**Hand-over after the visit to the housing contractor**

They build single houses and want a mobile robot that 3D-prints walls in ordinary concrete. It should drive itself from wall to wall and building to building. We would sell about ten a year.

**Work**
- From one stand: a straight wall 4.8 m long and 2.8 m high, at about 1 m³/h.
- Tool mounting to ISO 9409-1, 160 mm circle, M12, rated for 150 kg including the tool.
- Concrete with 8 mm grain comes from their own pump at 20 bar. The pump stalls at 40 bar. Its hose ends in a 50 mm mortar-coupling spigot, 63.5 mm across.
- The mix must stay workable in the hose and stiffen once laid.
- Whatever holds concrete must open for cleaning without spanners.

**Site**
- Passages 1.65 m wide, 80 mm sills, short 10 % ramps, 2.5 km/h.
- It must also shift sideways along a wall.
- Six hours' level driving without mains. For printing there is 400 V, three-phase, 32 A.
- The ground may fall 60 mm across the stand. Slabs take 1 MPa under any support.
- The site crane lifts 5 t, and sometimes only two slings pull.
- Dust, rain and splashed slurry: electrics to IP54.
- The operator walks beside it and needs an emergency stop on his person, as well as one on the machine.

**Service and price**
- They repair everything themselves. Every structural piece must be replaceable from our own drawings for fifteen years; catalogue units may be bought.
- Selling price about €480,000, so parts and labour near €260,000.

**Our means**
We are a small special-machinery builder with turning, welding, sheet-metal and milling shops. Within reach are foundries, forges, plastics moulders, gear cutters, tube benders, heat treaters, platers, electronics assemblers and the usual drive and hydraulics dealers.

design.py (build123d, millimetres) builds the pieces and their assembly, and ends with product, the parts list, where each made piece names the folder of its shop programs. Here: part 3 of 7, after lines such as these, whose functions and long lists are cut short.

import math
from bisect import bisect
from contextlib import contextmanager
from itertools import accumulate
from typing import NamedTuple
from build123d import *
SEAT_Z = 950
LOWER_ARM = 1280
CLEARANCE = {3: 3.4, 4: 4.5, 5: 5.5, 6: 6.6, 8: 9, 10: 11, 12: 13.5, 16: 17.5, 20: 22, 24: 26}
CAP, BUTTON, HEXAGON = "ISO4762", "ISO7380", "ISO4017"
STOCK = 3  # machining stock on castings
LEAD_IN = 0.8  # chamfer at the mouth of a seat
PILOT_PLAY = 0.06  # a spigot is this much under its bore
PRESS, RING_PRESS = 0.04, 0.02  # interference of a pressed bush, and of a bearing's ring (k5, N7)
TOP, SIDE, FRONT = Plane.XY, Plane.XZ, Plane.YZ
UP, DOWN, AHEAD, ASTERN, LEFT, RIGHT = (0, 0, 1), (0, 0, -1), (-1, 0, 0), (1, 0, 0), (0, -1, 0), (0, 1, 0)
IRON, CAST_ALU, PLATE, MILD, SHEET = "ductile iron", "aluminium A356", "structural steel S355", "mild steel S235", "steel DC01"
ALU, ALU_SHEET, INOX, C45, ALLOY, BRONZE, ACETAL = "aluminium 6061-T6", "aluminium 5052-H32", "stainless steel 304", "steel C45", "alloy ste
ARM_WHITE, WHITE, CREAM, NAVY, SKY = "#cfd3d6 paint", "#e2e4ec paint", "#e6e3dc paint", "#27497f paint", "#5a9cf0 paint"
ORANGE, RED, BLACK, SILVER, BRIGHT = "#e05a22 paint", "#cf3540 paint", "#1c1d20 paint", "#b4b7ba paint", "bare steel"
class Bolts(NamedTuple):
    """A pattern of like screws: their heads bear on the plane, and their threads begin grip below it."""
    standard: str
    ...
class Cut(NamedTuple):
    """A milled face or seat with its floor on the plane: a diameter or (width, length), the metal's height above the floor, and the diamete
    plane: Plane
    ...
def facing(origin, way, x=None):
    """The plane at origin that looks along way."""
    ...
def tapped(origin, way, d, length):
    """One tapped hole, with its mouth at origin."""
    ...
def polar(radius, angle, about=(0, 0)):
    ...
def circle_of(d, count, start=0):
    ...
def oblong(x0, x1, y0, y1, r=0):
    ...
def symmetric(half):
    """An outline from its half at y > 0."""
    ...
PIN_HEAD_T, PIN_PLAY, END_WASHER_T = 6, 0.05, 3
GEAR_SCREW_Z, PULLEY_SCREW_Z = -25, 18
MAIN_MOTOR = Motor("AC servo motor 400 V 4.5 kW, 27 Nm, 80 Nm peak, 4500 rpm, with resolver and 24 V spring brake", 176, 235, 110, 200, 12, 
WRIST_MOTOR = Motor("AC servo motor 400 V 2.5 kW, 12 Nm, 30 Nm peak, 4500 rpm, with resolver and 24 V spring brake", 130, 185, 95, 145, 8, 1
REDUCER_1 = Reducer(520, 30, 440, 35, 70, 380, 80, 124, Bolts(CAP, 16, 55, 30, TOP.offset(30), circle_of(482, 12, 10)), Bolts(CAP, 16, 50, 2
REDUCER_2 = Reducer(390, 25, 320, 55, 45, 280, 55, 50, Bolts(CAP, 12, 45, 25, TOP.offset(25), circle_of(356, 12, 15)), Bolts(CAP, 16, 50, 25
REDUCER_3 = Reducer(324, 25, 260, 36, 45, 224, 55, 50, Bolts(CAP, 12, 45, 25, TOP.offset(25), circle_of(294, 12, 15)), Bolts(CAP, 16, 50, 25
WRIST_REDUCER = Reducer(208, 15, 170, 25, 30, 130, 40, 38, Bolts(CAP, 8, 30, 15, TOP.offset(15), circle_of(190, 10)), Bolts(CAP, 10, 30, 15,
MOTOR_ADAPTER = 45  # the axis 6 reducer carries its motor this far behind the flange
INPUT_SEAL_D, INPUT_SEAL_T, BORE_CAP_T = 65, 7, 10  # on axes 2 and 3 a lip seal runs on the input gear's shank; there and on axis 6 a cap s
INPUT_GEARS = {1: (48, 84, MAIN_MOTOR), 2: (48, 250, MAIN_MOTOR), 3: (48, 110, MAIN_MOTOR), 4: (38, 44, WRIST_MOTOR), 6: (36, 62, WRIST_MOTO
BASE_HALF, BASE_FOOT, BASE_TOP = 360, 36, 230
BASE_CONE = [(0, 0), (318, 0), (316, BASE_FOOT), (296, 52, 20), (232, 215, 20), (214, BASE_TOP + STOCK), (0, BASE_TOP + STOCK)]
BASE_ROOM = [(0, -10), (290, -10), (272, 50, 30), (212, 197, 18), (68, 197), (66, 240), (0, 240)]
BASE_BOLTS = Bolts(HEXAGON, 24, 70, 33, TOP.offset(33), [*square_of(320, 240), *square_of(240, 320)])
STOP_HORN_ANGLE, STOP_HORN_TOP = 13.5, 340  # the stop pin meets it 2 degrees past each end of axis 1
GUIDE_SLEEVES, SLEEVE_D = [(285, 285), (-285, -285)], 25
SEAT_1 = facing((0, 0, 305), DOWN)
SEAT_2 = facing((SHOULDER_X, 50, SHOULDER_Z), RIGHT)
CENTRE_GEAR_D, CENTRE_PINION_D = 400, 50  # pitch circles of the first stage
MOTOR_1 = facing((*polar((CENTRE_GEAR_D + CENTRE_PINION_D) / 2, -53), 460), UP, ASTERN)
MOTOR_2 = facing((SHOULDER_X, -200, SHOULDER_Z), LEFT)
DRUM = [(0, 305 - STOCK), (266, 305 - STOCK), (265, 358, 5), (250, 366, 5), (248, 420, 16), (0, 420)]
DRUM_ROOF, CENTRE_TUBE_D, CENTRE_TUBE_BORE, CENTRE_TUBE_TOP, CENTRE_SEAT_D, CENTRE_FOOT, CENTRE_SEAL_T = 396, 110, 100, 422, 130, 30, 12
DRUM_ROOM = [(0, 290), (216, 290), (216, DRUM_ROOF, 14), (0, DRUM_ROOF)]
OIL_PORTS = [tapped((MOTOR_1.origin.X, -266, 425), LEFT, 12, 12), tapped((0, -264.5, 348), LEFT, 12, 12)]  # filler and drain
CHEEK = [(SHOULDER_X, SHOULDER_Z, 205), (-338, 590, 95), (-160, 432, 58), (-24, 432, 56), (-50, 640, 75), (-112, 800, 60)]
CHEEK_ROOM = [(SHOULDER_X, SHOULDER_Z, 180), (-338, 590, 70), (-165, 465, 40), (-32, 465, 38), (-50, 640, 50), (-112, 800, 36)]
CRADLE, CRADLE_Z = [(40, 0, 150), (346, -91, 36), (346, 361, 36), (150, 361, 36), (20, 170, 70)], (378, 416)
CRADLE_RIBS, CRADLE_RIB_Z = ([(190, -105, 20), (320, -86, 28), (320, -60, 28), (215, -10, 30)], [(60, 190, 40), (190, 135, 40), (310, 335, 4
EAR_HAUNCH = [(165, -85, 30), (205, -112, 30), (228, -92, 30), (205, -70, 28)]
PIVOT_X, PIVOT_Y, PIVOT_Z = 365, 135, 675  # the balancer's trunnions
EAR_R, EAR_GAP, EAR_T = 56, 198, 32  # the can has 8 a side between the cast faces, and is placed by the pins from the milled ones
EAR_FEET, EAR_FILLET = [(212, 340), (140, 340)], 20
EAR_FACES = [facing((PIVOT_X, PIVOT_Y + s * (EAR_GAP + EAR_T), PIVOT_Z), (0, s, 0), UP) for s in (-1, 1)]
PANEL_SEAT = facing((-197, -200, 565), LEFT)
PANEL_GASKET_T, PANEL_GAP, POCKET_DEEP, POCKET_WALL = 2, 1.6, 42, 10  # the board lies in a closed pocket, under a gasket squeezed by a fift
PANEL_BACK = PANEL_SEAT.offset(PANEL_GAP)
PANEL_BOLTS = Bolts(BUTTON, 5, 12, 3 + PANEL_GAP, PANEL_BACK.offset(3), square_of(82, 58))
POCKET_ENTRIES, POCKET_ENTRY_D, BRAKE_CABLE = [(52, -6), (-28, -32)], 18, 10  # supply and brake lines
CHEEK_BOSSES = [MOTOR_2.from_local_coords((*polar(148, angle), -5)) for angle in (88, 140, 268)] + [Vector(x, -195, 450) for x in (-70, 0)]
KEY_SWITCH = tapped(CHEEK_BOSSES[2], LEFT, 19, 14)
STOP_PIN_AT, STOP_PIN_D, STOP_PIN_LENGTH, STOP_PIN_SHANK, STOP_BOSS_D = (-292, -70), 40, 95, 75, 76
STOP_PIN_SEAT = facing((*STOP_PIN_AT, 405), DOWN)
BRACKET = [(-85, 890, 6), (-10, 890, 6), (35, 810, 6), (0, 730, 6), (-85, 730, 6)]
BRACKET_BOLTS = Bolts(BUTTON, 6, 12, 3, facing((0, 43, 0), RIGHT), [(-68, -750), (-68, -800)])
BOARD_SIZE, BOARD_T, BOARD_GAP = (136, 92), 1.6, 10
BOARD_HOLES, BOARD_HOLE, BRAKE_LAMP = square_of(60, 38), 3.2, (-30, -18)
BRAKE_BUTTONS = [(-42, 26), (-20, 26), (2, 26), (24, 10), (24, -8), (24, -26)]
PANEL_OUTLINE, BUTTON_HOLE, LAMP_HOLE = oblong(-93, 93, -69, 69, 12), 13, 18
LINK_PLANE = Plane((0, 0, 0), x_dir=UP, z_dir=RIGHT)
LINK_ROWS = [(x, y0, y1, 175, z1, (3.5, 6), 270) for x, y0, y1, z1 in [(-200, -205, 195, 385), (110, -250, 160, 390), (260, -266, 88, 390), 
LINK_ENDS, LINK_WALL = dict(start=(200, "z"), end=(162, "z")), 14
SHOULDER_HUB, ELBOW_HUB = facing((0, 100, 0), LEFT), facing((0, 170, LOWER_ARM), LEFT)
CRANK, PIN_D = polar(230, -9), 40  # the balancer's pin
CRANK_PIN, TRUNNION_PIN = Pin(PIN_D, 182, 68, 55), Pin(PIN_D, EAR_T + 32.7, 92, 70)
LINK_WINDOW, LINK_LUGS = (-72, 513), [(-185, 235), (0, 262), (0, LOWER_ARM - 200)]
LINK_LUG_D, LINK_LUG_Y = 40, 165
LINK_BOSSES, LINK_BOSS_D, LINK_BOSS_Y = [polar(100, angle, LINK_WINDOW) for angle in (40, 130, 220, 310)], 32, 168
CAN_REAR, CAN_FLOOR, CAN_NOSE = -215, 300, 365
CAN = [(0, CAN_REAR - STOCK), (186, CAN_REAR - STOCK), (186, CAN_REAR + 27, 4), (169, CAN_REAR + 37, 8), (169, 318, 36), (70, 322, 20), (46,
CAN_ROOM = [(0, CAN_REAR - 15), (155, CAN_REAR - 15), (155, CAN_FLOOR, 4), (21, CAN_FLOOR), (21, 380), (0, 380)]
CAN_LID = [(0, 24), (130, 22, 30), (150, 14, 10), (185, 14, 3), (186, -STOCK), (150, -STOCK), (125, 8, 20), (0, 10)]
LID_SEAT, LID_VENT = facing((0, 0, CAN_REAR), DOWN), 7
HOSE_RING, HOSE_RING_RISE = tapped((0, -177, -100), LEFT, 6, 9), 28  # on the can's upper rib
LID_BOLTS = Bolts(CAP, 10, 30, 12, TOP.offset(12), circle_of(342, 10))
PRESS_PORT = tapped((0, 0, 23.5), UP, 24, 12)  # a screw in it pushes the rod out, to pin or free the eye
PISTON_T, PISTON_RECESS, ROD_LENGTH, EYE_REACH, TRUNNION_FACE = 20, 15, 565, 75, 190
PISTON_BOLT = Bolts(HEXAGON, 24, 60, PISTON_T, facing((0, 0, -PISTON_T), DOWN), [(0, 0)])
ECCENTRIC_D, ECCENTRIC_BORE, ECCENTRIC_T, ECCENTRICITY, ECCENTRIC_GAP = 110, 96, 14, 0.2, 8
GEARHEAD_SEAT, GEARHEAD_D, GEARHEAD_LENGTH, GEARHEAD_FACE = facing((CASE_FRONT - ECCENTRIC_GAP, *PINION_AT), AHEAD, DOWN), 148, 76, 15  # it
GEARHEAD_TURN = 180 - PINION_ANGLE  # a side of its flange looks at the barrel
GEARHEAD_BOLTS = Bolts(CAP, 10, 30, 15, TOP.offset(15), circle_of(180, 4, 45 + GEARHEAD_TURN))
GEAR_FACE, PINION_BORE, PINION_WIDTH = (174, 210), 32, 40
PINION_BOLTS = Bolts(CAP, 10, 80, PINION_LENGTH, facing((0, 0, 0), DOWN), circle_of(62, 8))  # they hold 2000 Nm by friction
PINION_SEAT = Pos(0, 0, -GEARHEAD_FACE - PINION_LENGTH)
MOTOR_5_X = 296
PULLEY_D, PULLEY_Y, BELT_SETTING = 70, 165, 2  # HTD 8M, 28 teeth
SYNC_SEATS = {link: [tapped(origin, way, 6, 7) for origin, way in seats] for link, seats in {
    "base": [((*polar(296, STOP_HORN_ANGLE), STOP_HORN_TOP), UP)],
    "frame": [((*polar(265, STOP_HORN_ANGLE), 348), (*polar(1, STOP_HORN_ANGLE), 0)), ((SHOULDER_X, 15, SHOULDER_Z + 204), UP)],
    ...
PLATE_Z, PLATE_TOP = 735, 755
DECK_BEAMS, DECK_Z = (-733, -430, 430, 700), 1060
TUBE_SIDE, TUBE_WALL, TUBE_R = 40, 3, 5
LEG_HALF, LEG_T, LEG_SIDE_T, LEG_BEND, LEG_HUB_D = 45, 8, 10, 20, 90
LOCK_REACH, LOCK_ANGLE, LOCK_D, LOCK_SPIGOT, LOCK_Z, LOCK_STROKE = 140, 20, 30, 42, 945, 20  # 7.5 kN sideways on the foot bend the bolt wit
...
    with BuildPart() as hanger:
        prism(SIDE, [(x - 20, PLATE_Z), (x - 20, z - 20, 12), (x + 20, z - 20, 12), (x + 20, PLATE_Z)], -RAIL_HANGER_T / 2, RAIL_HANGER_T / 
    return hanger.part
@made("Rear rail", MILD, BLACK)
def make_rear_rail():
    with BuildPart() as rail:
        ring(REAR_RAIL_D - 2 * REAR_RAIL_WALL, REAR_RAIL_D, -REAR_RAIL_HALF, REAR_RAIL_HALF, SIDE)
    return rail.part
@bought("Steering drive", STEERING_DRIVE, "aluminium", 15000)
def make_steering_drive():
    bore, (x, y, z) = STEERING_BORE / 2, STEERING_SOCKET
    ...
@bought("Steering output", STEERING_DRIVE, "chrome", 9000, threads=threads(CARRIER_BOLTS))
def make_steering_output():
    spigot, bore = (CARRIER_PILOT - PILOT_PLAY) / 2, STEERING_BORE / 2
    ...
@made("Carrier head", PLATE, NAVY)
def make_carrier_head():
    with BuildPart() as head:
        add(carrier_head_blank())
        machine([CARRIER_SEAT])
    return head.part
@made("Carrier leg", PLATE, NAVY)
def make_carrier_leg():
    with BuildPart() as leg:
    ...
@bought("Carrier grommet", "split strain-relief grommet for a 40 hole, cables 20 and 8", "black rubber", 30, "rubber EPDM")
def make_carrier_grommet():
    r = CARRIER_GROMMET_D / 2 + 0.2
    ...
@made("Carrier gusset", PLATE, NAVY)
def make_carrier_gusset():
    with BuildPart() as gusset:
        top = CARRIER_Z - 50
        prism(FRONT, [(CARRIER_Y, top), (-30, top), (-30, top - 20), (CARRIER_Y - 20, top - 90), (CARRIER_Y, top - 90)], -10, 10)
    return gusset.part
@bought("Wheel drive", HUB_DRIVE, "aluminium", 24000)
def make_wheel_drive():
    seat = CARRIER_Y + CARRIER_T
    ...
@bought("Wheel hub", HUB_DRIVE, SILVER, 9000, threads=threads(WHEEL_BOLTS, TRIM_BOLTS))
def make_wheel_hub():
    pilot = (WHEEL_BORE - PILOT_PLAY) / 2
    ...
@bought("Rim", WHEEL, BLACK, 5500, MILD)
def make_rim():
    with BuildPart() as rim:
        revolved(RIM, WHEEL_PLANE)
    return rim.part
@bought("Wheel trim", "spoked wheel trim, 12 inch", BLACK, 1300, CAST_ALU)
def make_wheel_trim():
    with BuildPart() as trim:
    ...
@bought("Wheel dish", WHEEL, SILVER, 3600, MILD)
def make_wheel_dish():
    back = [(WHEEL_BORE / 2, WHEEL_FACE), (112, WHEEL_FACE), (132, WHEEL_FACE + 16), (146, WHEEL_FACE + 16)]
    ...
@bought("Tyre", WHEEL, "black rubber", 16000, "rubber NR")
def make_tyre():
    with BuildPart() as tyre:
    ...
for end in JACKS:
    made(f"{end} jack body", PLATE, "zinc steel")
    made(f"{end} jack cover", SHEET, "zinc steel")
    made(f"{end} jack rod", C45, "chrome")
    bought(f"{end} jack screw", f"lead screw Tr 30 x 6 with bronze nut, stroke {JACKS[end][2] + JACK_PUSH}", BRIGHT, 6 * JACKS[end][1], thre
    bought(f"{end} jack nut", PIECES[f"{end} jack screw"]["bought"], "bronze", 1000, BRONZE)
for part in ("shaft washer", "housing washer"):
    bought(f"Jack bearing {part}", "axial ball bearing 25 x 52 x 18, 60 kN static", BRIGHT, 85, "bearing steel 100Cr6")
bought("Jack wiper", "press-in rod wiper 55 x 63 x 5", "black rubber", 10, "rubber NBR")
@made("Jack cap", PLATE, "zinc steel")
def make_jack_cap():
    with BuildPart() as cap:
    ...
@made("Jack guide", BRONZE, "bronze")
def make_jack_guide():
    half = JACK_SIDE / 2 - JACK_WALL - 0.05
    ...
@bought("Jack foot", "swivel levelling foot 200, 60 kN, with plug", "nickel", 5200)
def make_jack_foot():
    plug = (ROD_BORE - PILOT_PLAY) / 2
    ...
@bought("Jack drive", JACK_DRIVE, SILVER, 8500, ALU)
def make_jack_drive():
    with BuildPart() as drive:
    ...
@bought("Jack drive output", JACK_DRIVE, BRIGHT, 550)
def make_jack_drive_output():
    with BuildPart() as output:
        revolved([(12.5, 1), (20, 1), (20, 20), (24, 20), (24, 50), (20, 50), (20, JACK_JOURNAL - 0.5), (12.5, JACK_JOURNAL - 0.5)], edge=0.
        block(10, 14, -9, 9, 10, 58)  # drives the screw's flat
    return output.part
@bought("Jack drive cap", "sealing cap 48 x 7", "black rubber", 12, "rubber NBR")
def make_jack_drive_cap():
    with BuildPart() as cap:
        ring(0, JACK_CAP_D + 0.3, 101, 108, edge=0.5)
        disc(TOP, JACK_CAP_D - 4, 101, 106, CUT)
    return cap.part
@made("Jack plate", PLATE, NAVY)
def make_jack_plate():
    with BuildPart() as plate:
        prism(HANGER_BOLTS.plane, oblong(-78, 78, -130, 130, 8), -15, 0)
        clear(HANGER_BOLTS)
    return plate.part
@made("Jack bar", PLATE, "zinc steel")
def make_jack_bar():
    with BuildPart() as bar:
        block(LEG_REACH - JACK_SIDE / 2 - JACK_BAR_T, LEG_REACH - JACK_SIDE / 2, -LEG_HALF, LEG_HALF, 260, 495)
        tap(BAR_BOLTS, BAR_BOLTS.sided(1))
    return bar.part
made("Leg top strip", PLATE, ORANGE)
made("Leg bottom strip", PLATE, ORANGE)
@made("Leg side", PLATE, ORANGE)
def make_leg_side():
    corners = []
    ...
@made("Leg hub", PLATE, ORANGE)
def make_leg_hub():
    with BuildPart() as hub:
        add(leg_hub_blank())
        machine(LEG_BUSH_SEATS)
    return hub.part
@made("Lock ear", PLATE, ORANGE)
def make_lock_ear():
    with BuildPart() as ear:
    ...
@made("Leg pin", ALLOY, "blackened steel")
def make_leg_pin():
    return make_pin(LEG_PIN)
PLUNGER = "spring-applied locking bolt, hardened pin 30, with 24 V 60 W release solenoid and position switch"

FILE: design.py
@bought("Plunger body", PLUNGER, "blackened steel", 1900)
def make_plunger_body():
    spigot, bore, roof = (LOCK_SPIGOT - PILOT_PLAY) / 2, LOCK_D / 2, 42 + LOCK_STROKE
    with BuildPart() as guide:
        block(-39, 39, -39, 39, 0, LOCK_BOLTS.grip, 8)
        block(0, 75, -16, 16, LOCK_BOLTS.grip, 66, 4)  # solenoid with keyed socket
        revolved([(0, -20), (spigot, -20), (spigot, 0), (26, 0), (26, 70), (0, 70)], edge=1)
        revolved([(0, -20), (bore, -20), (bore, 36), (18, 36), (18, roof), (0, roof)], mode=CUT)
        clear(LOCK_BOLTS)
    return guide.part


@bought("Plunger pin", PLUNGER, "blackened steel", 450, ALLOY)
def make_plunger_pin():
    r = (LOCK_D - PILOT_PLAY) / 2
    with BuildPart() as pin:
        revolved([(0, -38.5), (r - 1.5, -38.5), (r, -36), (r, 36), (17.9, 36), (17.9, 42), (0, 42)])
    return pin.part


@made("Cheek plate", PLATE, NAVY)
def make_cheek_plate():
    with BuildPart() as plate:
        prism(SIDE, CHEEK_PLATE, LEG_HALF, LEG_HALF + 10)
        for window in CHEEK_WINDOWS:
            prism(SIDE, window, LEG_HALF, LEG_HALF + 10, CUT)
        clear(CHEEK_BOLTS, BAR_BOLTS)
    return plate.part


@bought("Leg handle", "bow handle 176, for M6", "black plastic", 90, "PA6")
def make_leg_handle():
    with BuildPart() as handle:
        prism(SIDE, [(-100, 0), (-62, 0), (-62, 34, 8), (62, 34, 8), (62, 0), (100, 0), (100, 5), (76, 5), (76, 48, 18), (-76, 48, 18), (-76, 5), (-100, 5)], -10, 10)
        clear(HANDLE_BOLTS)
    return handle.part


@bought("Leg buffer", "rubber stop 40 x 30, stud M8", "black rubber", 60, "rubber NR", threads=stud(8, 10))
def make_leg_buffer():
    with BuildPart() as buffer:
        revolved([(0, -10), (4, -10), (4, 0), (20, 0), (20, 30, 3), (0, 30)])
    return buffer.part


def gland_box(size, glands, bolts):
    """Its glands look at the leg's hinge, and lie alike above and below, for the left leg and the right."""
    x, y = size
    with BuildPart() as box:
        block(-x, x, -y, y, 0, BOX_DEEP, 6)
        disc(FRONT, 19, -x - GLAND_LENGTH, -x, at=[(at, BOX_DEEP / 2) for at in sorted({s * gland for gland in glands for s in (-1, 1)})])
        clear(bolts)
    return box.part


@bought("Leg junction box", "junction box IP67 with four strain-relief glands, two of them blanked", "aluminium", 450, ALU)
def make_leg_junction_box():
    return gland_box(LEG_BOX, [low for low, _, _ in LEG_CABLES.values()], LEG_BOX_BOLTS)


@bought("Leg terminal box", "terminal box IP67 with rear entry and three strain-relief glands, one of them blanked", "aluminium", 220, ALU)
def make_leg_terminal_box():
    return gland_box(LEG_TERMINAL, [high for _, high, _ in LEG_CABLES.values()], LEG_TERMINAL_BOLTS)


@bought("Leg switch", "inductive switch 24 V IP67, which reports the folded leg", "aluminium", 120, ALU)
def make_leg_switch():
    with BuildPart() as switch:
        block(-14, 14, -42, 42, 0, 22, 4)
        disc(facing((0, 0, 11), RIGHT), 14, -56, 56)
        clear(LEG_SWITCH_BOLTS)
    return switch.part


# ---------------------------------------------------------------- Deck beams, cabinet frame and equipment
def tube_along(plane, length, *patterns):
    """A length of square tube, with holes for the screws' rivet nuts."""
    with BuildPart() as tube:
        square_tube(plane, TUBE_SIDE, TUBE_WALL, TUBE_R, length)
        rivet_holes(TUBE_WALL, *patterns)
    return tube.part

@made("Nose beam", MILD, NAVY)
def make_nose_beam():
    return tube_along(facing((DECK_BEAMS[0], -540, DECK_Z - 20), RIGHT), 1080, NOSE_BOLTS)


@made("Deck beam", MILD, NAVY)
def make_deck_beam():
    return tube_along(facing((0, -510, DECK_Z - 20), RIGHT), 1020, *[DECK_BOLTS.sided(s).within(Pos(-DECK_BEAMS[1], 0, 0)) for s in (-1, 1)])


@made("Cabinet sill", MILD, NAVY)
def make_cabinet_sill():
    return tube_along(facing((0, 8 - HALF_WIDTH, SEAT_Z + 20), RIGHT), 2 * (HALF_WIDTH - 8), *[WING_BOLTS[0].within(Pos(WING_HALF + TUBE_SIDE / 2, 0, 0)).sided(s) for s in (-1, 1)])


@made("Cabinet header", MILD, NAVY)
def make_cabinet_header():
    return tube_along(facing((0, SKIN_T - HALF_WIDTH, RAIL_Z + 20), RIGHT), 2 * (HALF_WIDTH - SKIN_T), WALL_BOLTS.within(Pos(-POSTS[0], 0, 0)))


@made("Cabinet post", MILD, NAVY)
def make_cabinet_post():
    return tube_along(TOP.offset(SEAT_Z + TUBE_SIDE), POST_LENGTH, POST_BOLTS.within(Pos(-POSTS[0], POST_Y, 0)))


@made("Cabinet rail", MILD, NAVY)
def make_cabinet_rail():
    return tube_along(FRONT.offset(POSTS[0] + 20), POSTS[1] - POSTS[0] - TUBE_SIDE, POST_BOLTS.within(Pos(0, POST_Y, -RAIL_Z - 20)))


def cable_way(name, grow=0):
    length, width, corner = CABLE_WAYS[name][1]
    return oblong(-length / 2 - grow, length / 2 + grow, -width / 2 - grow, width / 2 + grow, corner + grow)


for name, (_, (length, width, _), t) in CABLE_WAYS.items():
    if name in CABLE_SEALS:
        bought(name, f"membrane cable entry IP54 for {t} mm plate, {length} x {width}", "black rubber", length * width // 150, "rubber EPDM")
    else:
        bought(name, f"edge grommet strip for {t} mm plate, {2 * (length + width)} long", "black rubber", (length + width) // 12, "rubber EPDM")


def make_edge_grommet(name, cables=()):
    """With cables: a membrane that is pierced for those of them that have a point in it."""
    plane, _, t = CABLE_WAYS[name]
    with BuildPart() as grommet:
        for grow, z0, z1 in ((4, 0, 2), (0, -t, 0), (1, -t - 3, -t)):
            prism(TOP, cable_way(name, grow), z0, z1)
        prism(TOP, cable_way(name, -3), -t - 3, -3 if cables else 2, CUT)
        for cable in cables:
            for p in (plane.to_local_coords(Vector(at)) for _, at, _ in cable["through"]):
                if abs(p.Z + t) < 1:
                    disc(TOP, cable["d"], -t, 2, CUT, [(p.X, p.Y)])
    return grommet.part


@made("Cabinet floor", MILD, NAVY)
def make_cabinet_floor():
    with BuildPart() as floor:
        block(POSTS[0] + 20.5, POSTS[1] - 20.5, -FLOOR_HALF, FLOOR_HALF, SEAT_Z, FLOOR_Z)
        for name in FLOOR_WAYS:
            prism(CABLE_WAYS[name][0], cable_way(name), -FLOOR_T, 0, CUT)
        clear(CONTROLLER_BOLTS)
        clinch_holes(FLOOR_T, PUMP_BOLTS.within(PUMP_SEAT.location))
    return floor.part


@made("Floor wing", SHEET, NAVY)
def make_floor_wing():
    """It closes the floor over a rear wheel, from the middle plate up to the door's frame; its seams are caulked."""
    top, half, inner, outer = TOP.offset(WING_Z), WING_HALF - 2 * SKIN_T, FLOOR_HALF + 2 * SKIN_T + 0.5, HALF_WIDTH - DOOR_FRAME_DEEP - 2 * SKIN_T - 0.5
    with BuildPart() as wing:
        prism(top, oblong(-half, half, inner, outer), 0, SKIN_T)
        flange(top, (2 - half, inner), (half - 2, inner), -90, 40, SKIN_T)
        flange(top, (half - 2, outer), (2 - half, outer), 90, 30, SKIN_T)
        flange(top, (half, inner + 2), (half, outer - 8), -90, 34, SKIN_T)
        flange(top, (-half, outer - 8), (-half, inner + 2), -90, 34, SKIN_T)
        clear(*WING_BOLTS)
    return wing.part


@made("Tail floor", SHEET, NAVY)
def make_tail_floor():
    side, post, rear = HALF_WIDTH - SKIN_T - 1, POSTS[1] + TUBE_SIDE / 2 + 1, BACK_X - SKIN_T - 1
    with BuildPart() as floor:
        prism(TOP.offset(SEAT_Z + TUBE_SIDE), symmetric([(POSTS[1], side - TUBE_SIDE), (post, side - TUBE_SIDE), (post, side), (post + 3, side), (rear, side + post + 3 - rear)]), 0, SKIN_T)
    return floor.part


@made("Cabinet apron", SHEET, NAVY)
def make_cabinet_apron():
    """It closes the cabinet beside and below its front wall."""
    side, top = HALF_WIDTH - 10, RAIL_Z + TUBE_SIDE - 10
    with BuildPart() as apron:
        prism(FRONT, oblong(-side, side, SEAT_Z + 15, top), WALL_X, WALL_X + SKIN_T)
        prism(FRONT, oblong(-WELL_Y - 0.5, WELL_Y + 0.5, DECK_Z + SKIN_T, top), WALL_X, WALL_X + SKIN_T, CUT)
    return apron.part


@made("Pump well wall", SHEET, NAVY)
def make_pump_well_wall():
    x, y, high = PUMP_WELL
    face, half, top = FRONT.offset(x), y - SKIN_T, high - 2 * SKIN_T
    with BuildPart() as wall:
        prism(face, oblong(-y - SKIN_T, half, 0, top), 0, SKIN_T)
        flange(face, (half, 0), (half, top), -90, [(0, 0), (top, 0), (top, 2 * x - SKIN_T), (0, 2 * x - SKIN_T), (top - high, 2 * x - 6), (top - high, 4)], SKIN_T)
        flange(face, (half - 8, top), (-y - SKIN_T, top), 90, 24, SKIN_T)
        clinch_holes(SKIN_T, PUMP_LID_BOLTS)
    return wall.part


@made("Pump well lid", SHEET, NAVY)
def make_pump_well_lid():
    x, y, high = PUMP_WELL
    with BuildPart() as lid:
        block(-x - 28, x + 28, -y - 6, y + 6, high, high + SKIN_T, 6)
        clear(PUMP_LID_BOLTS, PUMP_LID_BOLTS.within(Rot(0, 0, 180)))
    return lid.part


def equipment_bolts(size):
    return Bolts(CAP, 6, 10, 3, TOP.offset(3), [(0, s * (size[1] / 2 + 12)) for s in (-1, 1)])


@made("Mounting plate", MILD, NAVY)
def make_mounting_plate():
    x0, x1 = POSTS
    with BuildPart() as plate:
        prism(SIDE, [(x0 + 30, FLOOR_Z), (x1 - 30, FLOOR_Z), (x1 - 30, 1000), (x1 + 15, 1040), (x1 + 15, RAIL_Z), (x0 - 15, RAIL_Z), (x0 - 15, 1540), (x0 + 30, 1500)], -MOUNTING_Y - MOUNTING_T, -MOUNTING_Y)
        prism(CABLE_WAYS["Plate grommet"][0], cable_way("Plate grommet"), -MOUNTING_T, 0, CUT)
        tap(*[equipment_bolts(size).within(facing((x, MOUNTING_Y, z), LEFT).location) for size, spots, *_ in EQUIPMENT.values() for x, z in spots], through=MOUNTING_T)
    return plate.part


for name, (_, _, sold_as, finish, grams) in EQUIPMENT.items():
    bought(name, sold_as, finish, grams, "PC V0")


def make_equipment(name):
    w, h, deep = size = EQUIPMENT[name][0]
    with BuildPart() as unit:
        block(-w / 2, w / 2, -h / 2 - 24, h / 2 + 24, 0, 3, 4)
        block(-w / 2, w / 2, -h / 2, h / 2, 3, deep, 4)
        block(8 - w / 2, w / 2 - 8, -h / 2 - 14, -h / 2, 50, deep - 10, 2)  # keyed sockets
        clear(equipment_bolts(size))
    return unit.part


@made("Controller plinth", MILD, NAVY)
def make_controller_plinth():
    _, _, y0, y1, _ = CONTROLLER
    with BuildPart() as plinth:
        prism(FRONT, [(y0 + 10, FLOOR_Z), (y1 - 8, FLOOR_Z), (y1 - 8, CONTROLLER_Z, 10), (y0 + 10, CONTROLLER_Z, 10)], -PLINTH_T / 2, PLINTH_T / 2)
        for y, half in ((150, 85), (358, 52)):
            prism(FRONT, oblong(y - half, y + half, FLOOR_Z + 26, CONTROLLER_Z - 26, 15), -PLINTH_T / 2, PLINTH_T / 2, CUT)
        clear(CONTROLLER_BOLTS.within(Pos(-PLINTHS[0], 0, 0)))
    return plinth.part


@bought("Arm controller", "six-axis robot controller 400 V 13 kVA, with drives, resolver board, brake outputs and safety section", "grey paint", 130000, SHEET, threads=threads(CONTROLLER_BOLTS))
def make_arm_controller():
    x0, x1, y0, y1, high = CONTROLLER
    with BuildPart() as controller:
        block(x0, x1, y0, y1, CONTROLLER_Z, CONTROLLER_Z + high, 8)
        block(x0 + 15, x1 - 15, y1 - 2, y1 + 12, CONTROLLER_Z + 30, CONTROLLER_Z + high - 20)
        block(x0 + 160, x1 - 60, y0 - 25, y0, 1410, 1480, 4)  # keyed sockets
        tap(CONTROLLER_BOLTS)
    return controller.part


@bought("Dosing pump", "dosing pump 400 V 370 W, 120 l/h, 30 bar, IP65, with filter, relief valve, 24 V flow meter, and 24 V flush valve with a through port", "#2f5fa8 paint", 24000)
def make_dosing_pump():
    with BuildPart() as pump:
        block(-110, 110, -160, 160, 0, 8, 10)
        block(-60, 60, -110, 110, 8, 60, 10)
        revolved([(0, -190), (66, -190, 10), (66, 20), (50, 20), (50, 70), (80, 70), (80, 150, 8), (0, 150)], facing((0, 0, 110), RIGHT))
        disc(TOP, 24, 170, 215, at=[(-30, 110), (30, 110)])
        block(-30, 38, -88, 10, 160, 200, 5)
        disc(TOP, 18, 200, 215, at=list(PUMP_PORTS.values()))  # two push-in fittings and a keyed socket
        clear(PUMP_BOLTS)
    return pump.part


# ---------------------------------------------------------------- Side lockers
def locker_way(gap):
    """The hatch's outline on the upright face, the ends of its bend and its outline on the sloping face."""
    x0, x1 = LOCKER_HINGE + gap, 580 - 1.45 * gap
    return [(x0, 402), (x1, 402), (245 - 0.4 * gap, 725 - gap, 40), (x0, 725 - gap, 30)], (x0, 402), (x1, 402), [(0, 0), (x1 - x0, 0), (x1 - x0, 160 - gap, 20), (-120, 160 - gap, 10)]


@made("Left locker", SHEET, SKY)
def make_left_locker():
    upright, a, b, sloping = locker_way(0)
    with BuildPart() as locker:
        prism(SKIN, LOCKER, 0, SKIN_T)
        width = LOCKER[1][0] - LOCKER[0][0]
        flange(SKIN, LOCKER[0], LOCKER[1], -45, [(0, 0), (width, 0), (width, 190), (-142, 190)], SKIN_T)
        prism(SKIN, upright, 0, SKIN_T, CUT)
        flange(SKIN, a, b, -45, sloping, SKIN_T, mode=CUT)
    return locker.part


@made("Locker front", SHEET, SKY)
def make_locker_front():
    inside = HALF_WIDTH - SKIN_T
    with BuildPart() as wall:
        prism(FRONT, [(BELLY_HALF, PLATE_Z), (inside, PLATE_Z), (inside, 402), (BELLY_HALF + 12, 271), (BELLY_HALF, 271)], -1, 1)
    return wall.part


LOCKER_SLOPE = facing((LOCKER[1][0], -BELLY_HALF, LOCKER[1][1]), (353, 0, 366), (366, 0, -353)).offset(-2)


@made("Locker roof", SHEET, SKY)
def make_locker_roof():
    deep = HALF_WIDTH - SKIN_T - BELLY_HALF
    with BuildPart() as roof:
        prism(TOP, [(-480, 0), (-480, -deep), (-4, -deep), (182, -12), (182, 0)], -1, 1)
    return roof.part


# ---------------------------------------------------------------- Motors and reducers
def motor_bolts(m, seat=TOP, length=None):
    return Bolts(CAP, m.screw, length or {12: 35, 8: 25}[m.screw], m.flange, seat.offset(m.flange), circle_of(m.circle, 4, 45))


def octagon(across):
    return [(*p, 6) for p in circle_of(across / math.cos(math.pi / 8), 8, 22.5)]


for size, m in (("Main", MAIN_MOTOR), ("Wrist", WRIST_MOTOR)):
    for part, finish, share, material in (("housing", ARM_WHITE, 200, ALU), ("cover", ARM_WHITE, 30, ALU), ("stator", "copper", 340, C45), ("rotor", BRIGHT, 220, C45), ("brake", "blackened steel", 140, C45), ("resolver", "brass", 20, C45), ("bearing", BRIGHT, 10, C45)):
        bought(f"{size} motor {part}", m.sold_as, finish, m.kg * share, material)


def make_motor_housing(m):
    half, end = m.side / 2, m.length - 20
    with BuildPart() as housing:
        block(-half, half, -half, half, 0, m.flange)
        disc(TOP, m.circle + 2.5 * m.screw, 0, m.flange, Mode.INTERSECT)
        ring(0, m.pilot - PILOT_PLAY, -4, 2, edge=0.5)
        prism(TOP, octagon(m.side), m.flange, end)
        for turn in range(0, 360, 90):
            prism(TOP.rotated((0, 0, turn)), oblong(half - 2, half + 1, -2, 2), 35, end - 50, CUT, [(0, -0.12 * m.side), (0, 0.12 * m.side)])
        block(half - 2, half + 16, -16, 16, m.socket - 18, m.socket + 18, 3)  # keyed socket for power, brake and resolver
        disc(TOP, m.side - 24, 20, end, CUT)
        disc(TOP, 2 * m.shaft, 4, 20, CUT)
        disc(TOP, m.shaft + 0.1, -4, 4, CUT)
        clear(motor_bolts(m))
    return housing.part


def make_motor_cover(m):
    with BuildPart() as cover:
        prism(TOP, octagon(m.side), m.length - 20, m.length - 2)
        chamfer(cover.edges().group_by(Axis.Z)[-1], 3)
        disc(TOP, m.side - 24, m.length - 20, m.length - 8, CUT)
        disc(TOP, 8, m.length - 2, m.length, at=circle_of(m.side - 10, 8, 22.5))
    return cover.part


def make_motor_stator(m):
    with BuildPart() as stator:
        ring(m.side / 2 + 2, m.side - 24, 28, m.length - 85)
    return stator.part


def make_motor_rotor(m):
    with BuildPart() as rotor:
        ring(0, m.shaft, -m.reach, m.length - 20, edge=1)
        disc(TOP, m.side / 2, 32, m.length - 89)
        key(m.shaft, 3 - m.reach, -12)
    return rotor.part


def make_motor_brake(m):
    with BuildPart() as brake:
        ring(m.shaft + 1, m.side - 24, m.length - 78, m.length - 42)
        disc(TOP, 2 * m.shaft, m.length - 78, m.length - 62, CUT)
    return brake.part


def make_motor_resolver(m):
    with BuildPart() as resolver:
        ring(m.shaft + 1, m.shaft + 36, m.length - 42, m.length - 22)
    return resolver.part


REDUCERS = {
    "Axis 1": ("hollow cycloidal reducer 7000 Nm, 210:1, with main bearings, output seal, centre gear and input gear", 49, 72, 1),
    "Axis 2": ("cycloidal reducer 7000 Nm, 267:1, with main bearings, sealed and filled with grease", 25, 44, 3),
    "Axis 3": ("cycloidal reducer 5000 Nm, 236:1, with main bearings, sealed and filled with grease", 16, 23, 1.3),
    "Axis 5": ("cycloidal reducer 1200 Nm, 121:1, through-bolted, with main bearings, sealed and filled with grease", 5, 6, 0.5),
    "Axis 6": ("cycloidal reducer 800 Nm, 81:1, with motor flange, main bearings and seal", 8, 6, 0.4),
}
for axis, (sold_as, *masses) in REDUCERS.items():
    for part, finish, kg in zip(("reducer case", "reducer output", "input gear"), (ARM_WHITE, BRIGHT, BRIGHT), masses):
        bought(f"{axis} {part}", sold_as, finish, 1000 * kg)
for axis, r in (("Axis 1", REDUCER_1), ("Axis 2", REDUCER_2), ("Axis 3", REDUCER_3), ("Axis 6", WRIST_REDUCER)):
    PIECES[f"{axis} reducer output"]["threads"] = threads(r.hub_bolts)
ADAPTER_BOLTS = motor_bolts(WRIST_MOTOR, facing((0, 0, -MOTOR_ADAPTER), DOWN))
PIECES["Axis 6 reducer case"]["threads"] = threads(ADAPTER_BOLTS)


def grease_ports(r):
    """Filler and drain, in the rim of the case's flange."""
    return [tapped((0, s * r.flange / 2, r.thick / 2), (0, s, 0), 12, PLUG_LENGTH) for s in (-1, 1)]


for axis, r in (("Axis 2", REDUCER_2), ("Axis 3", REDUCER_3)):
    PIECES[f"{axis} reducer case"]["threads"] = threads(*grease_ports(r))
bought("Input seal", "rotary shaft seal 48 x 65 x 7 with dust lip, FKM", "black rubber", 20, "rubber FKM")
bought("Reducer cap", "sealing cap 50 x 10", "black rubber", 16, "rubber NBR")
bought("Wrist reducer cap", "sealing cap 38 x 10", "black rubber", 11, "rubber NBR")


def make_reducer_cap(r):
    with BuildPart() as cap:
        ring(0, r.bore + 0.3, -BORE_CAP_T, 0, edge=0.5)
        disc(TOP, r.bore - 4, -BORE_CAP_T, -2, CUT)
    return cap.part


def make_reducer_case(r, back=None):
    """back: what closes the input side."""
    with BuildPart() as case:
        ring(r.hub + 0.04, r.body - PILOT_PLAY, -r.back, r.front, edge=1)
        ring(r.hub + 8, r.flange, 0, r.thick, edge=1)
        disc(TOP, r.hub + 16.1, -10.05, 10.05, CUT)  # the main bearings' race
        clear(r.case_bolts)
        if back == "plate":
            ring(r.bore, r.hub + 4, -r.back, 8 - r.back)
            ring(INPUT_SEAL_D, INPUT_SEAL_D + 16, -r.back - INPUT_SEAL_T - 1, 2 - r.back, edge=LEAD_IN)
            tap(*grease_ports(r))
            for port in grease_ports(r):
                disc(port.plane, 8, (r.hub - r.flange) / 2 - 1, 0, CUT)
        if back == "motor flange":
            ring(r.bore, r.body - 2, -MOTOR_ADAPTER, 8 - r.back)
            disc(TOP, WRIST_MOTOR.pilot, -MOTOR_ADAPTER, 5 - MOTOR_ADAPTER, CUT)
            tap(ADAPTER_BOLTS)
    return case.part


def make_reducer_output(r, through=None):
    with BuildPart() as output:
        ring(r.bore, r.hub - PILOT_PLAY, -r.back + (0 if through else 9), r.face, edge=1)
        ring(r.hub - 8, r.hub + 16, -10, 10)
        if through:
            clear(through)
            disc(through.plane, 18, 0, 12, CUT, through.spots)
        else:
            tap(r.hub_bolts)
    return output.part


def make_axis_1_reducer_output():
    with BuildPart() as output:
        add(make_reducer_output(REDUCER_1))
        disc(TOP, CENTRE_SEAT_D, REDUCER_1.face - CENTRE_FOOT, REDUCER_1.face, CUT)
        disc(TOP, REDUCER_1.bore + 12.1, -10.05, 5.05, CUT)  # the centre gear's bearing
    return output.part


@bought("Axis 1 centre gear", REDUCERS["Axis 1"][0], BRIGHT, 13000)
def make_axis_1_centre_gear():
    """It runs on a bearing in the output, where its hub drives the crankshafts."""
    bore, hub, rim, back = CENTRE_TUBE_D / 2 + 2, REDUCER_1.bore / 2 - 0.03, CENTRE_GEAR_D / 2, 8.95 - REDUCER_1.back
    with BuildPart() as gear:
        revolved([(bore, 5), (hub + 6, 5), (hub + 6, -10), (hub, -10), (hub, back), (80, back), (80, -70), (rim - 20, -70), (rim - 20, -61), (rim, -61), (rim, -80), (bore, -80)])
    return gear.part


def hub_screw(d, z):
    """The set screw of a keyed hub, where it passes the diameter d."""
    return Bolts(CAP, 6, 6, 0, facing((0, d / 2, z), RIGHT), [(0, 0)])


def make_input_gear(d, length, m):
    """It sits on the motor's shaft, below the motor's flange at z = 0."""
    with BuildPart() as gear:
        ring(0, d, -10 - length, -10, edge=1)
        disc(TOP, m.shaft, -m.reach, -10, CUT)
        key(m.shaft, -m.reach, -10, CUT)
        tap(hub_screw(d, GEAR_SCREW_Z), through=d / 2)
    return gear.part


def make_axis_5_input_gear():
    with BuildPart() as gear:
        revolved([(0, -58), (12, -58), (12, -30), (18.95, -30), (18.95, 30), (0, 30)], edge=1)
        key(WRIST_MOTOR.shaft, -55, -32)
    return gear.part


GEARHEAD = "cycloidal gearbox 148, 59:1, 520 Nm, 1200 Nm peak, with motor flange, and output flange on main bearings for 1700 Nm, sealed and filled with grease"
GEARHEAD_MOTOR_BOLTS = motor_bolts(WRIST_MOTOR, TOP.offset(GEARHEAD_LENGTH))
bought("Axis 4 input gear", GEARHEAD, BRIGHT, 200)
for axis, (d, _, m) in INPUT_GEARS.items():
    PIECES[f"Axis {axis} input gear"]["threads"] = threads(hub_screw(d, GEAR_SCREW_Z), through=(d - m.shaft) / 2)

@bought("Axis 4 gearbox case", GEARHEAD, ARM_WHITE, 6500, threads=threads(GEARHEAD_MOTOR_BOLTS))
def make_axis_4_gearbox_case():
    pilot, r, nose = (ECCENTRIC_BORE - PILOT_PLAY) / 2, GEARHEAD_D / 2, 1 - ECCENTRIC_T
    with BuildPart() as case:
        revolved([(0, nose), (pilot, nose), (pilot, 0), (r - 0.5, 0), (r - 0.5, GEARHEAD_LENGTH - 20), (0, GEARHEAD_LENGTH - 20)], edge=0.8)
        prism(TOP.rotated((0, 0, GEARHEAD_TURN)), oblong(-r, r, -r, r, 10), 0, GEARHEAD_BOLTS.grip)
        block(-65, 65, -65, 65, GEARHEAD_LENGTH - 24, GEARHEAD_LENGTH, 26)
        revolved([(0, nose), (42.03, nose), (42.03, 3.95), (60.05, 3.95), (60.05, 44.05), (20.05, 44.05), (20.05, GEARHEAD_LENGTH), (0, GEARHEAD_LENGTH)], mode=CUT)
        disc(TOP, WRIST_MOTOR.pilot, GEARHEAD_LENGTH - 5, GEARHEAD_LENGTH, CUT)
        clear(GEARHEAD_BOLTS)
        tap(GEARHEAD_MOTOR_BOLTS)
    return case.part


@bought("Axis 4 gearbox shaft", GEARHEAD, BRIGHT, 3800, threads=threads(PINION_BOLTS.within(PINION_SEAT)))
def make_axis_4_gearbox_shaft():
    spigot = (PINION_BORE - RING_PRESS) / 2
    with BuildPart() as shaft:
        revolved([(0, -GEARHEAD_FACE - 10), (spigot, -GEARHEAD_FACE - 10), (spigot, -GEARHEAD_FACE), (42, -GEARHEAD_FACE), (42, 4), (60, 4), (60, 44), (20, 44), (20, 21), (0, 21)], edge=1)
        tap(PINION_BOLTS.within(PINION_SEAT))
    return shaft.part


@bought("Belt pulley", "timing pulley HTD 8M, 28 teeth, 20 mm belt, bore 24, keyway", "aluminium", 260, ALU, threads=threads(hub_screw(PULLEY_D, PULLEY_SCREW_Z), through=(PULLEY_D - WRIST_MOTOR.shaft) / 2))
def make_belt_pulley():
    with BuildPart() as pulley:
        r = PULLEY_D / 2
        revolved([(12, 0), (r + 4, 0), (r + 4, 2), (r, 3), (r, 25), (r + 4, 26), (r + 4, 28), (12, 28)])
        key(WRIST_MOTOR.shaft, 0, 28, CUT)
        tap(hub_screw(PULLEY_D, PULLEY_SCREW_Z), through=PULLEY_D / 2)
    return pulley.part


@bought("Wrist belt", "timing belt HTD 8M, 20 wide, endless, 816 long", "black rubber", 95, "rubber")
def make_wrist_belt():
    with BuildPart() as belt:
        wheels = [(0, 0, PULLEY_D / 2), (MOTOR_5_X, 0, PULLEY_D / 2)]
        prism(TOP, hull(wheels, -3), 4, 24)
        prism(TOP, hull(wheels), 4, 24, CUT)
    return belt.part


for name, sold_as, inner, outer in (("Front forearm bearing", "angular contact ball bearing 71830, 150 x 190 x 20", 600, 750), ("Rear forearm bearing", "angular contact ball bearing 71928, 140 x 190 x 24", 750, 950), ("Wrist bearing", "ball bearing 61820-2RS, 100 x 125 x 13", 140, 170)):
    bought(f"{name} inner ring", sold_as, BRIGHT, inner, "bearing steel 100Cr6")
    bought(f"{name} outer ring", sold_as, BRIGHT, outer, "bearing steel 100Cr6")
bought("Forearm seal", "rotary shaft seal 160 x 190 x 13, type A, nbr", "black rubber", 130, "rubber NBR")
bought("Trunnion bush", "bronze plain bush 40 x 50 x 25, graphite-plugged", "bronze", 155, BRONZE)
bought("Long bush", "bronze plain bush 40 x 50 x 50, graphite-plugged", "bronze", 310, BRONZE)
bought("Shaft end washer", "shaft end washer 10.5 x 44 x 3", "zinc steel", 33)


@bought("Guide sleeve", "stepped locating sleeve 17 x 25 x 40, with tapered nose", BRIGHT, 80)
def make_guide_sleeve():
    tight, free = (SLEEVE_D + RING_PRESS) / 2, SLEEVE_D / 2 - 0.08  # pressed into the seat, and a slip fit in the base
    with BuildPart() as sleeve:
        revolved([(8.5, 0), (tight, 0), (tight, 20), (free, 20), (free, 32), (free - 2, 40), (8.5, 40)], edge=0.5)
    return sleeve.part


# ---------------------------------------------------------------- Base and turning frame
def spot_faces(bolts, d, high=STOCK):
    return [Cut(Plane(at), d, high) for at in bolts.places]


BASE_HUB_BOLTS = REDUCER_1.hub_bolts.within(SEAT_1.location)
BASE_CUTS = [
    Cut(facing((0, 0, 0), DOWN), (2 * BASE_HALF + 10, 2 * BASE_HALF + 10), STOCK, 560),
    *spot_faces(BASE_HUB_BOLTS, 30),
    Cut(TOP.offset(BASE_TOP), 444, STOCK, 125),
    Cut(TOP.offset(BASE_TOP - 5), REDUCER_1.hub, 5, 125, True),
    *spot_faces(BASE_BOLTS, 50),
]


def base_casting():
    with BuildPart() as casting:
        pad(TOP, [(*polar((BASE_HALF - 80) * math.sqrt(2), a), 80) for a in (45, 135, 225, 315)], -STOCK, BASE_FOOT, r1=6)
        revolved(BASE_CONE)
        for turn in range(0, 360, 30):
            with BuildSketch(TOP.rotated((0, 0, turn)).offset(BASE_FOOT - 6)):
                with Locations((300, 0)):
                    RectangleRounded(90, 24, 8)
            with BuildSketch(TOP.rotated((0, 0, turn)).offset(212)):
                with Locations((225, 0)):
                    RectangleRounded(50, 14, 5)
            loft()
        for z, x, size in ((BASE_FOOT - 6, 288, (72, 120)), (STOP_HORN_TOP - 36, 296, (46, 80))):
            with BuildSketch(TOP.rotated((0, 0, STOP_HORN_ANGLE)).offset(z)):
                with Locations((x, 0)):
                    RectangleRounded(*size, 6)
        loft()
        prism(TOP.rotated((0, 0, STOP_HORN_ANGLE)), oblong(275, 317, -21, 21, 6), STOP_HORN_TOP - 40, STOP_HORN_TOP)
        revolved(BASE_ROOM, mode=CUT)
    return casting.part


@made("Arm base", IRON, ARM_WHITE)
def make_arm_base():
    with BuildPart() as base:
        add(base_casting())
        machine(BASE_CUTS)
        clear(BASE_BOLTS, BASE_HUB_BOLTS)
        tap(*SYNC_SEATS["base"])
        disc(TOP, SLEEVE_D, 0, BASE_FOOT, CUT, GUIDE_SLEEVES)
    return base.part


FRAME_CUTS = [
    Cut(SEAT_1, 538, STOCK, 425),
    Cut(SEAT_1.offset(-37), REDUCER_1.body, 37, 425, True),
    Cut(facing((0, 0, DRUM_ROOF + CENTRE_SEAL_T), DOWN), CENTRE_SEAT_D, CENTRE_SEAL_T, 112, True),
    Cut(MOTOR_1, (184, 184), STOCK),
    Cut(MOTOR_1.offset(-6), MAIN_MOTOR.pilot, 6, 96, True),
    Cut(SEAT_2, 404, STOCK, 305),
    Cut(SEAT_2.offset(-57), REDUCER_2.body, 57, 305, True),
    Cut(MOTOR_2, 246, STOCK, 96),
    Cut(MOTOR_2.offset(-6), MAIN_MOTOR.pilot, 6, 96, True),
    Cut(PANEL_SEAT, (204, 156), STOCK),
    *[Cut(face, TRUNNION_PIN.head + 8, STOCK, PIN_D - 14) for face in EAR_FACES],
]


def pocket_outline(grow=0):
    return oblong(-72 - grow, 72 + grow, -50 - grow, 50 + grow, 6 + grow)


def cradle():
    """The plate behind the drum, with the balancer's ears flared into it."""
    low, top = CRADLE_Z
    with BuildPart() as part:
        pad(TOP, CRADLE, low, top, 8, 8)
        for (front, rear), y in zip(EAR_FEET, (PIVOT_Y - EAR_GAP - EAR_T, PIVOT_Y + EAR_GAP)):
            with BuildPart() as ear:
                prism(SIDE, hull([(PIVOT_X, PIVOT_Z, EAR_R), (front, top - 22, 10), (rear - 15, top - 22, 10)]), -y - EAR_T, -y)
                fillet(ear.edges().filter_by(SIDE), 8)
        roots = part.faces().filter_by(TOP).sort_by(Axis.Z)[-1].inner_wires()
        fillet([edge for root in roots for edge in root.edges()], EAR_FILLET)
        for rib in CRADLE_RIBS:
            pad(TOP, rib, low + 5, CRADLE_RIB_Z, r1=10)
        pad(TOP, EAR_HAUNCH, top - 5, MOTOR_1.origin.Z - 5, r1=12)
    return part.part


def turning_frame_casting():
    with BuildPart() as casting:
        revolved(DRUM)
        pad(SIDE, CHEEK, -40, 188, 14, 22)
        add(cradle())
        for face in EAR_FACES:
            disc(face, TRUNNION_PIN.head + 2, -1, STOCK)
            disc(face, PIN_D - 10, -EAR_T, STOCK, CUT)
        pad(MOTOR_1, [(*polar(88, a), 26) for a in (45, 135, 225, 315)], STOCK, -112, r1=14)
        revolved([(0, -20), (199, -20), (198, STOCK), (0, STOCK)], SEAT_2)
        revolved([(0, -20), (124, -20), (119, STOCK), (0, STOCK)], MOTOR_2)
        revolved([(172, -30), (198, -30), (196, -2, 7), (178, -2, 7)], MOTOR_2)  # the rim round motor 2
        for boss in CHEEK_BOSSES:
            disc(facing(boss, LEFT), 32, -20, 0)
        prism(PANEL_SEAT, oblong(-95, 95, -71, 71, 14), -40, STOCK)
        disc(TOP, STOP_BOSS_D, 405, 520, at=[STOP_PIN_AT])
        pad(SIDE, CHEEK_ROOM, 12, 166, 10, 10, CUT)
        disc(SEAT_2, REDUCER_2.body - 8, -80, 10, CUT)
        disc(MOTOR_2, MAIN_MOTOR.pilot - 8, -50, 10, CUT)
        prism(PANEL_SEAT, pocket_outline(POCKET_WALL), -POCKET_DEEP - POCKET_WALL, -20)
        prism(PANEL_SEAT, pocket_outline(), -POCKET_DEEP, 10, CUT)
        pad(SIDE, [(-300, 545, 36), (-160, 460, 30), (-36, 460, 30), (-50, 640, 44), (-92, 700, 26)], -18, 30, 8, mode=CUT)
        revolved(DRUM_ROOM, mode=CUT)
        disc(MOTOR_1, MAIN_MOTOR.pilot - 8, -98, 10, CUT)
        revolved([(0, 380), (59, 380), (59, 540, 40), (0, 540)], mode=CUT)  # cable ways
        disc(SIDE, 44, 150, 200, CUT, [(-32, 500)])
    return casting.part


@made("Turning frame", IRON, ARM_WHITE)
def make_turning_frame():
    with BuildPart() as frame:
        add(turning_frame_casting())
        machine(FRAME_CUTS)
        tap(REDUCER_1.case_bolts.within(SEAT_1.location), REDUCER_2.case_bolts.within(SEAT_2.location))
        tap(motor_bolts(MAIN_MOTOR, MOTOR_1), motor_bolts(MAIN_MOTOR, MOTOR_2), PANEL_BOLTS, BRACKET_BOLTS)
        disc(SIDE, PIN_D, -PIVOT_Y - 240, -PIVOT_Y + 240, CUT, [(PIVOT_X, PIVOT_Z)])
        tap(*map(TRUNNION_PIN.bolts, EAR_FACES))
        disc(STOP_PIN_SEAT, STOP_PIN_D, -120, 0, CUT)
        tap(KEY_SWITCH, through=40)
        disc(PANEL_SEAT.offset(-POCKET_DEEP), POCKET_ENTRY_D, -POCKET_WALL, 0, CUT, POCKET_ENTRIES)
        tap(*[tapped(boss, LEFT, 10, 10) for boss in CHEEK_BOSSES if boss != KEY_SWITCH.plane.origin])
        tap(*OIL_PORTS, *SYNC_SEATS["frame"], above=3)
        for port in OIL_PORTS:
            disc(port.plane, 9, -55, 0, CUT)
    return frame.part


@made("Stop pin", ALLOY, ARM_WHITE)
def make_stop_pin():
    r, shank = STOP_PIN_D / 2, (STOP_PIN_D + PRESS) / 2
    with BuildPart() as pin:
        revolved([(0, -STOP_PIN_SHANK), (shank, -STOP_PIN_SHANK), (shank, 0), (r + 4, 0), (r + 4, 6), (r, 10), (r, STOP_PIN_LENGTH), (0, STOP_PIN_LENGTH)], edge=1)
    return pin.part


@made("Centre tube", INOX, "stainless steel")
def make_centre_tube():
    bore, r, foot, low = CENTRE_TUBE_BORE / 2, CENTRE_TUBE_D / 2, (CENTRE_SEAT_D + 2 * PRESS) / 2, SEAT_1.origin.Z - REDUCER_1.face
    with BuildPart() as tube:
        revolved([(bore, low), (foot, low), (foot, low + CENTRE_FOOT), (r, low + CENTRE_FOOT), (r, CENTRE_TUBE_TOP - 4), (r - 1.5, CENTRE_TUBE_TOP), (bore, CENTRE_TUBE_TOP)], edge=1)
    return tube.part


bought("Centre seal", "rotary shaft seal 110 x 130 x 12 with dust lip, NBR", "black rubber", 70, "rubber NBR")


@made("Cable bracket", SHEET, BLACK)
def make_cable_bracket():
    with BuildPart() as bracket:
        prism(SIDE, BRACKET, -43, -40)
        clear(BRACKET_BOLTS)
        disc(SIDE, 14, -43, -40, CUT, [(-66, 872), (-66, 846), (-26, 872)])
    return bracket.part


STANDOFF_BOLTS = Bolts(BUTTON, 3, 6, 3, TOP.offset(3), BOARD_HOLES)
BOARD_BOLTS = Bolts(BUTTON, 3, 6, BOARD_T, facing((0, 0, -BOARD_GAP - BOARD_T), DOWN), BOARD_HOLES)
BLANKING_BOLTS = Bolts(BUTTON, 3, 6, 3, TOP.offset(6), [(-73, -22), (-73, 22)])


@made("Brake panel", ALU_SHEET, ARM_WHITE)
def make_brake_panel():
    with BuildPart() as panel:
        prism(TOP, PANEL_OUTLINE, 0, 3)
        clear(PANEL_BOLTS.within(PANEL_BACK.location.inverse()), STANDOFF_BOLTS)
        disc(TOP, BUTTON_HOLE, 0, 3, CUT, BRAKE_BUTTONS)
        disc(TOP, LAMP_HOLE, 0, 3, CUT, [BRAKE_LAMP])
        tap(BLANKING_BOLTS, through=3)
    return panel.part


@made("Blanking cover", ALU_SHEET, ARM_WHITE)
def make_blanking_cover():
    with BuildPart() as cover:
        prism(TOP, symmetric([(-91, 19), (-80, 32), (-66, 32), (-55, 19)]), 3, 6)
        clear(BLANKING_BOLTS)
    return cover.part


@made("Brake panel gasket", "rubber EPDM", "black rubber")
def make_brake_panel_gasket():
    with BuildPart() as gasket:
        prism(TOP, PANEL_OUTLINE, 0, PANEL_GASKET_T)
        prism(TOP, pocket_outline(), 0, PANEL_GASKET_T, CUT)
        disc(TOP, CLEARANCE[PANEL_BOLTS.d], 0, PANEL_GASKET_T, CUT, PANEL_BOLTS.spots)
    return gasket.part


bought("Button boot", "snap-in sealing boot IP67 for a push button, 13 hole", "black rubber", 1, "silicone")
bought("Lamp lens", "snap-in sealing lens IP67, 18 hole", "clear", 2, "silicone")


def make_boot(hole):
    r = hole / 2
    with BuildPart() as boot:
        revolved([(r - 1.3, -1.5), (r, -1.5), (r + 0.7, 0), (r + 0.15, 0), (r + 0.15, 3), (r + 1.5, 3), (r + 1.5, 4), (r - 2, 5.5), (0, 5.5), (0, 3.2), (r - 1.3, 3.2)])
    return boot.part


@bought("Pocket seal", "push-in cable seal IP67, 18 hole, 10 cable", "black rubber", 4, "rubber EPDM")
def make_pocket_seal():
    r, bore = POCKET_ENTRY_D / 2 + 0.2, BRAKE_CABLE / 2
    with BuildPart() as seal:
        revolved([(bore, -POCKET_WALL), (r, -POCKET_WALL), (r, 0), (r + 3, 0), (r + 3, 3), (bore, 3)], edge=0.8)
    return seal.part


@bought("Brake key switch", "key switch M19 x 1, IP67, 24 V 5 A, spring return", "black plastic", 45, INOX, threads=stud(KEY_SWITCH.d, KEY_SWITCH.length))
def make_brake_key_switch():
    r = KEY_SWITCH.d / 2
    with BuildPart() as switch:
        revolved([(0, -36), (8, -36), (8, -KEY_SWITCH.length), (r, -KEY_SWITCH.length), (r, 0), (15, 0), (15, 10, 3), (0, 10)])
        block(-3, 3, -12, 12, 10, 30, 2)
    return switch.part


@made("Brake release board", "FR4", "green plastic")
def make_brake_release_board():
    with BuildPart() as board:
        with BuildSketch():
            Rectangle(*BOARD_SIZE)
            with Locations(*BOARD_HOLES):
                Circle(BOARD_HOLE / 2, mode=CUT)
        extrude(amount=BOARD_T)
    return board.part


@bought("Board standoff", "hexagon standoff M3 x 10, tapped through", "brass", 2, "brass C360", threads=[{"male": False, "d": 3, "pitch": 0.5, "from": (0, 0, 0), "to": (0, 0, BOARD_GAP)}])
def make_board_standoff():
    with BuildPart() as standoff:
        prism(TOP, circle_of(6.35, 6), 0, BOARD_GAP)
        disc(TOP, 3, 0, BOARD_GAP, CUT)
    return standoff.part


# ---------------------------------------------------------------- Lower arm and balancer
SHOULDER_BOLTS = REDUCER_2.hub_bolts.within(facing((0, 50, 0), RIGHT).location)
ELBOW_BOLTS = REDUCER_3.hub_bolts.within(facing((0, 120, LOWER_ARM), RIGHT).location)
LUG_FACE = facing((CRANK[0], 290, CRANK[1]), RIGHT, AHEAD)
LINK_CUTS = [
    Cut(SHOULDER_HUB, 336, STOCK, 100),
    Cut(SHOULDER_HUB.offset(-5), REDUCER_2.hub, 5, 100, True),
    Cut(ELBOW_HUB, 276, STOCK, 70),
    Cut(ELBOW_HUB.offset(-5), REDUCER_3.hub, 5, 70, True),
    *spot_faces(SHOULDER_BOLTS, 30),
    *spot_faces(ELBOW_BOLTS, 30),
    Cut(LUG_FACE, CRANK_PIN.head + 2, STOCK),
]


def lower_arm_casting():
    with BuildPart() as casting:
        add(body(LINK_ROWS, at=LINK_PLANE, **LINK_ENDS))
        pad(SIDE, [(*CRANK, 46), (130, -20, 62)], -168, -290 - STOCK, 8, 8)
        disc(SIDE, LINK_BOSS_D, -186, -LINK_BOSS_Y, at=LINK_BOSSES)
        disc(SIDE, LINK_LUG_D, -186, -LINK_LUG_Y, at=LINK_LUGS)  # calibration lugs
        revolved([(0, STOCK), (160, STOCK), (164, -125), (0, -125)], SHOULDER_HUB)
        revolved([(0, STOCK), (130, STOCK), (133, -50), (0, -50)], ELBOW_HUB)
        with BuildPart(mode=CUT):
            add(body(LINK_ROWS, LINK_WALL, at=LINK_PLANE, **LINK_ENDS))
            disc(ELBOW_HUB, 250, -40, 0, CUT)
        revolved([(0, 10), (55, 10), (56, -30 - STOCK), (134, -30 - STOCK, 12), (140, -300), (0, -300)], SHOULDER_HUB, mode=CUT)
        revolved([(0, 10), (40, 10), (41, -30 - STOCK), (106, -30 - STOCK, 5), (110, -200), (0, -200)], ELBOW_HUB, mode=CUT)
        prism(SIDE, hull([(0, -14, 35), (0, 14, 35)]), -215, -160, CUT, [LINK_WINDOW])
        disc(SIDE, 32, -300, -160, CUT, [CRANK, polar(178, -9)])  # cored holes in the lug
    return casting.part


@made("Lower arm", IRON, ARM_WHITE)
def make_lower_arm():
    with BuildPart() as arm:
        add(lower_arm_casting())
        machine(LINK_CUTS)
        clear(SHOULDER_BOLTS, ELBOW_BOLTS)
        disc(LUG_FACE, PIN_D, -130, 0, CUT)
        tap(CRANK_PIN.bolts(LUG_FACE), *SYNC_SEATS["lower arm"])
    return arm.part


def make_pin(pin):
    r, head = (pin.d - PIN_PLAY) / 2, pin.head / 2
    with BuildPart() as part:
        revolved([(0, PIN_HEAD_T), (head, PIN_HEAD_T), (head, 0), (r, 0), (r, -pin.length), (0, -pin.length)], edge=1)
        clear(pin.bolts())
    return part.part


@made("Crank pin", ALLOY, ARM_WHITE)
def make_crank_pin():
    return make_pin(CRANK_PIN)


@made("Trunnion pin", ALLOY, ARM_WHITE)
def make_trunnion_pin():
    return make_pin(TRUNNION_PIN)


TRUNNION_SEATS = [facing((s * TRUNNION_FACE, 0, 0), (s, 0, 0)) for s in (-1, 1)]
CAN_CUTS = [
    Cut(LID_SEAT, 380, STOCK, 300),
    Cut(TOP.offset(CAN_NOSE), 104, STOCK, 36),
    Cut(TOP.offset(CAN_NOSE - 50), 50, 50, 36, True),
    *[cut for seat in TRUNNION_SEATS for cut in (Cut(seat, 92, STOCK), Cut(seat.offset(-25), 50, 25, 0, True))],
]


def balancer_can_casting():
    with BuildPart() as casting:
        revolved(CAN, TOP.rotated((0, 0, 45)))
        for seat in TRUNNION_SEATS:
            revolved([(0, STOCK), (40, STOCK), (52, -34), (0, -34)], seat)
            disc(seat, 40, -20, 10, CUT)
        for turn in (0, 90, 180, 270):
            prism(TOP.rotated((0, 0, turn)), oblong(160, 177, -8, 8, 4), CAN_REAR + 29, -40)
        revolved(CAN_ROOM, mode=CUT)
    return casting.part


@bought("Hose ring", "guide ring for a 36 mm bundle, stud M6", "black plastic", 35, "PA6", threads=stud(HOSE_RING.d, HOSE_RING.length))
def make_hose_ring():
    with BuildPart() as guide:
        ring(36, 50, -12, 12, facing((0, 0, HOSE_RING_RISE), ASTERN), 2)
        block(-10, 10, -12, 12, 0, 8, 3)
        disc(TOP, HOSE_RING.d, -HOSE_RING.length, 0)
    return guide.part


@made("Balancer can", IRON, ARM_WHITE)
def make_balancer_can():
    with BuildPart() as can:
        add(balancer_can_casting())
        machine(CAN_CUTS)
        tap(HOSE_RING)
        tap(LID_BOLTS.within(LID_SEAT.location))
    return can.part


LID_CUTS = [Cut(facing((0, 0, 0), DOWN), 380, STOCK, 270), *spot_faces(LID_BOLTS, 21, 2)]


def balancer_lid_casting():
    with BuildPart() as casting:
        revolved(CAN_LID)
    return casting.part


@made("Balancer lid", IRON, ARM_WHITE)
def make_balancer_lid():
    with BuildPart() as lid:
        add(balancer_lid_casting())
        machine(LID_CUTS)
        clear(LID_BOLTS)
        disc(TOP, LID_VENT, 0, 30, CUT, circle_of(160, 4))
        tap(PRESS_PORT, through=20, above=3)
    return lid.part


@made("Balancer rod", C45, "chrome")
def make_balancer_rod():
    with BuildPart() as rod:
        ring(0, PIN_D - 0.05, 0, ROD_LENGTH, edge=1)
        tap(PISTON_BOLT, Bolts(CAP, 24, 40, 0, TOP.offset(ROD_LENGTH), [(0, 0)]))
    return rod.part


@made("Balancer piston", C45, "blackened steel")
def make_balancer_piston():
    with BuildPart() as piston:
        seat, floor = PISTON_RECESS, PISTON_RECESS - PISTON_T
        revolved([(13, floor), (28, floor), (28, -PISTON_T), (149, -PISTON_T), (149, 0), (72, 0), (72, seat + 8), (20, seat + 8), (20, seat), (13, seat)], edge=1)
    return piston.part


@bought("Balancer eye", "rod end with spherical roller bearing, bore 40, male M24", ARM_WHITE, 3200, threads=stud(24, 40))
def make_balancer_eye():
    with BuildPart() as eye:
        revolved([(0, -40), (12, -40), (12, 0), (21, 0), (21, 35), (0, 35)], edge=1)
        ring(PIN_D, 104, -24, 24, facing((0, 0, EYE_REACH), ASTERN), 1)
    return eye.part
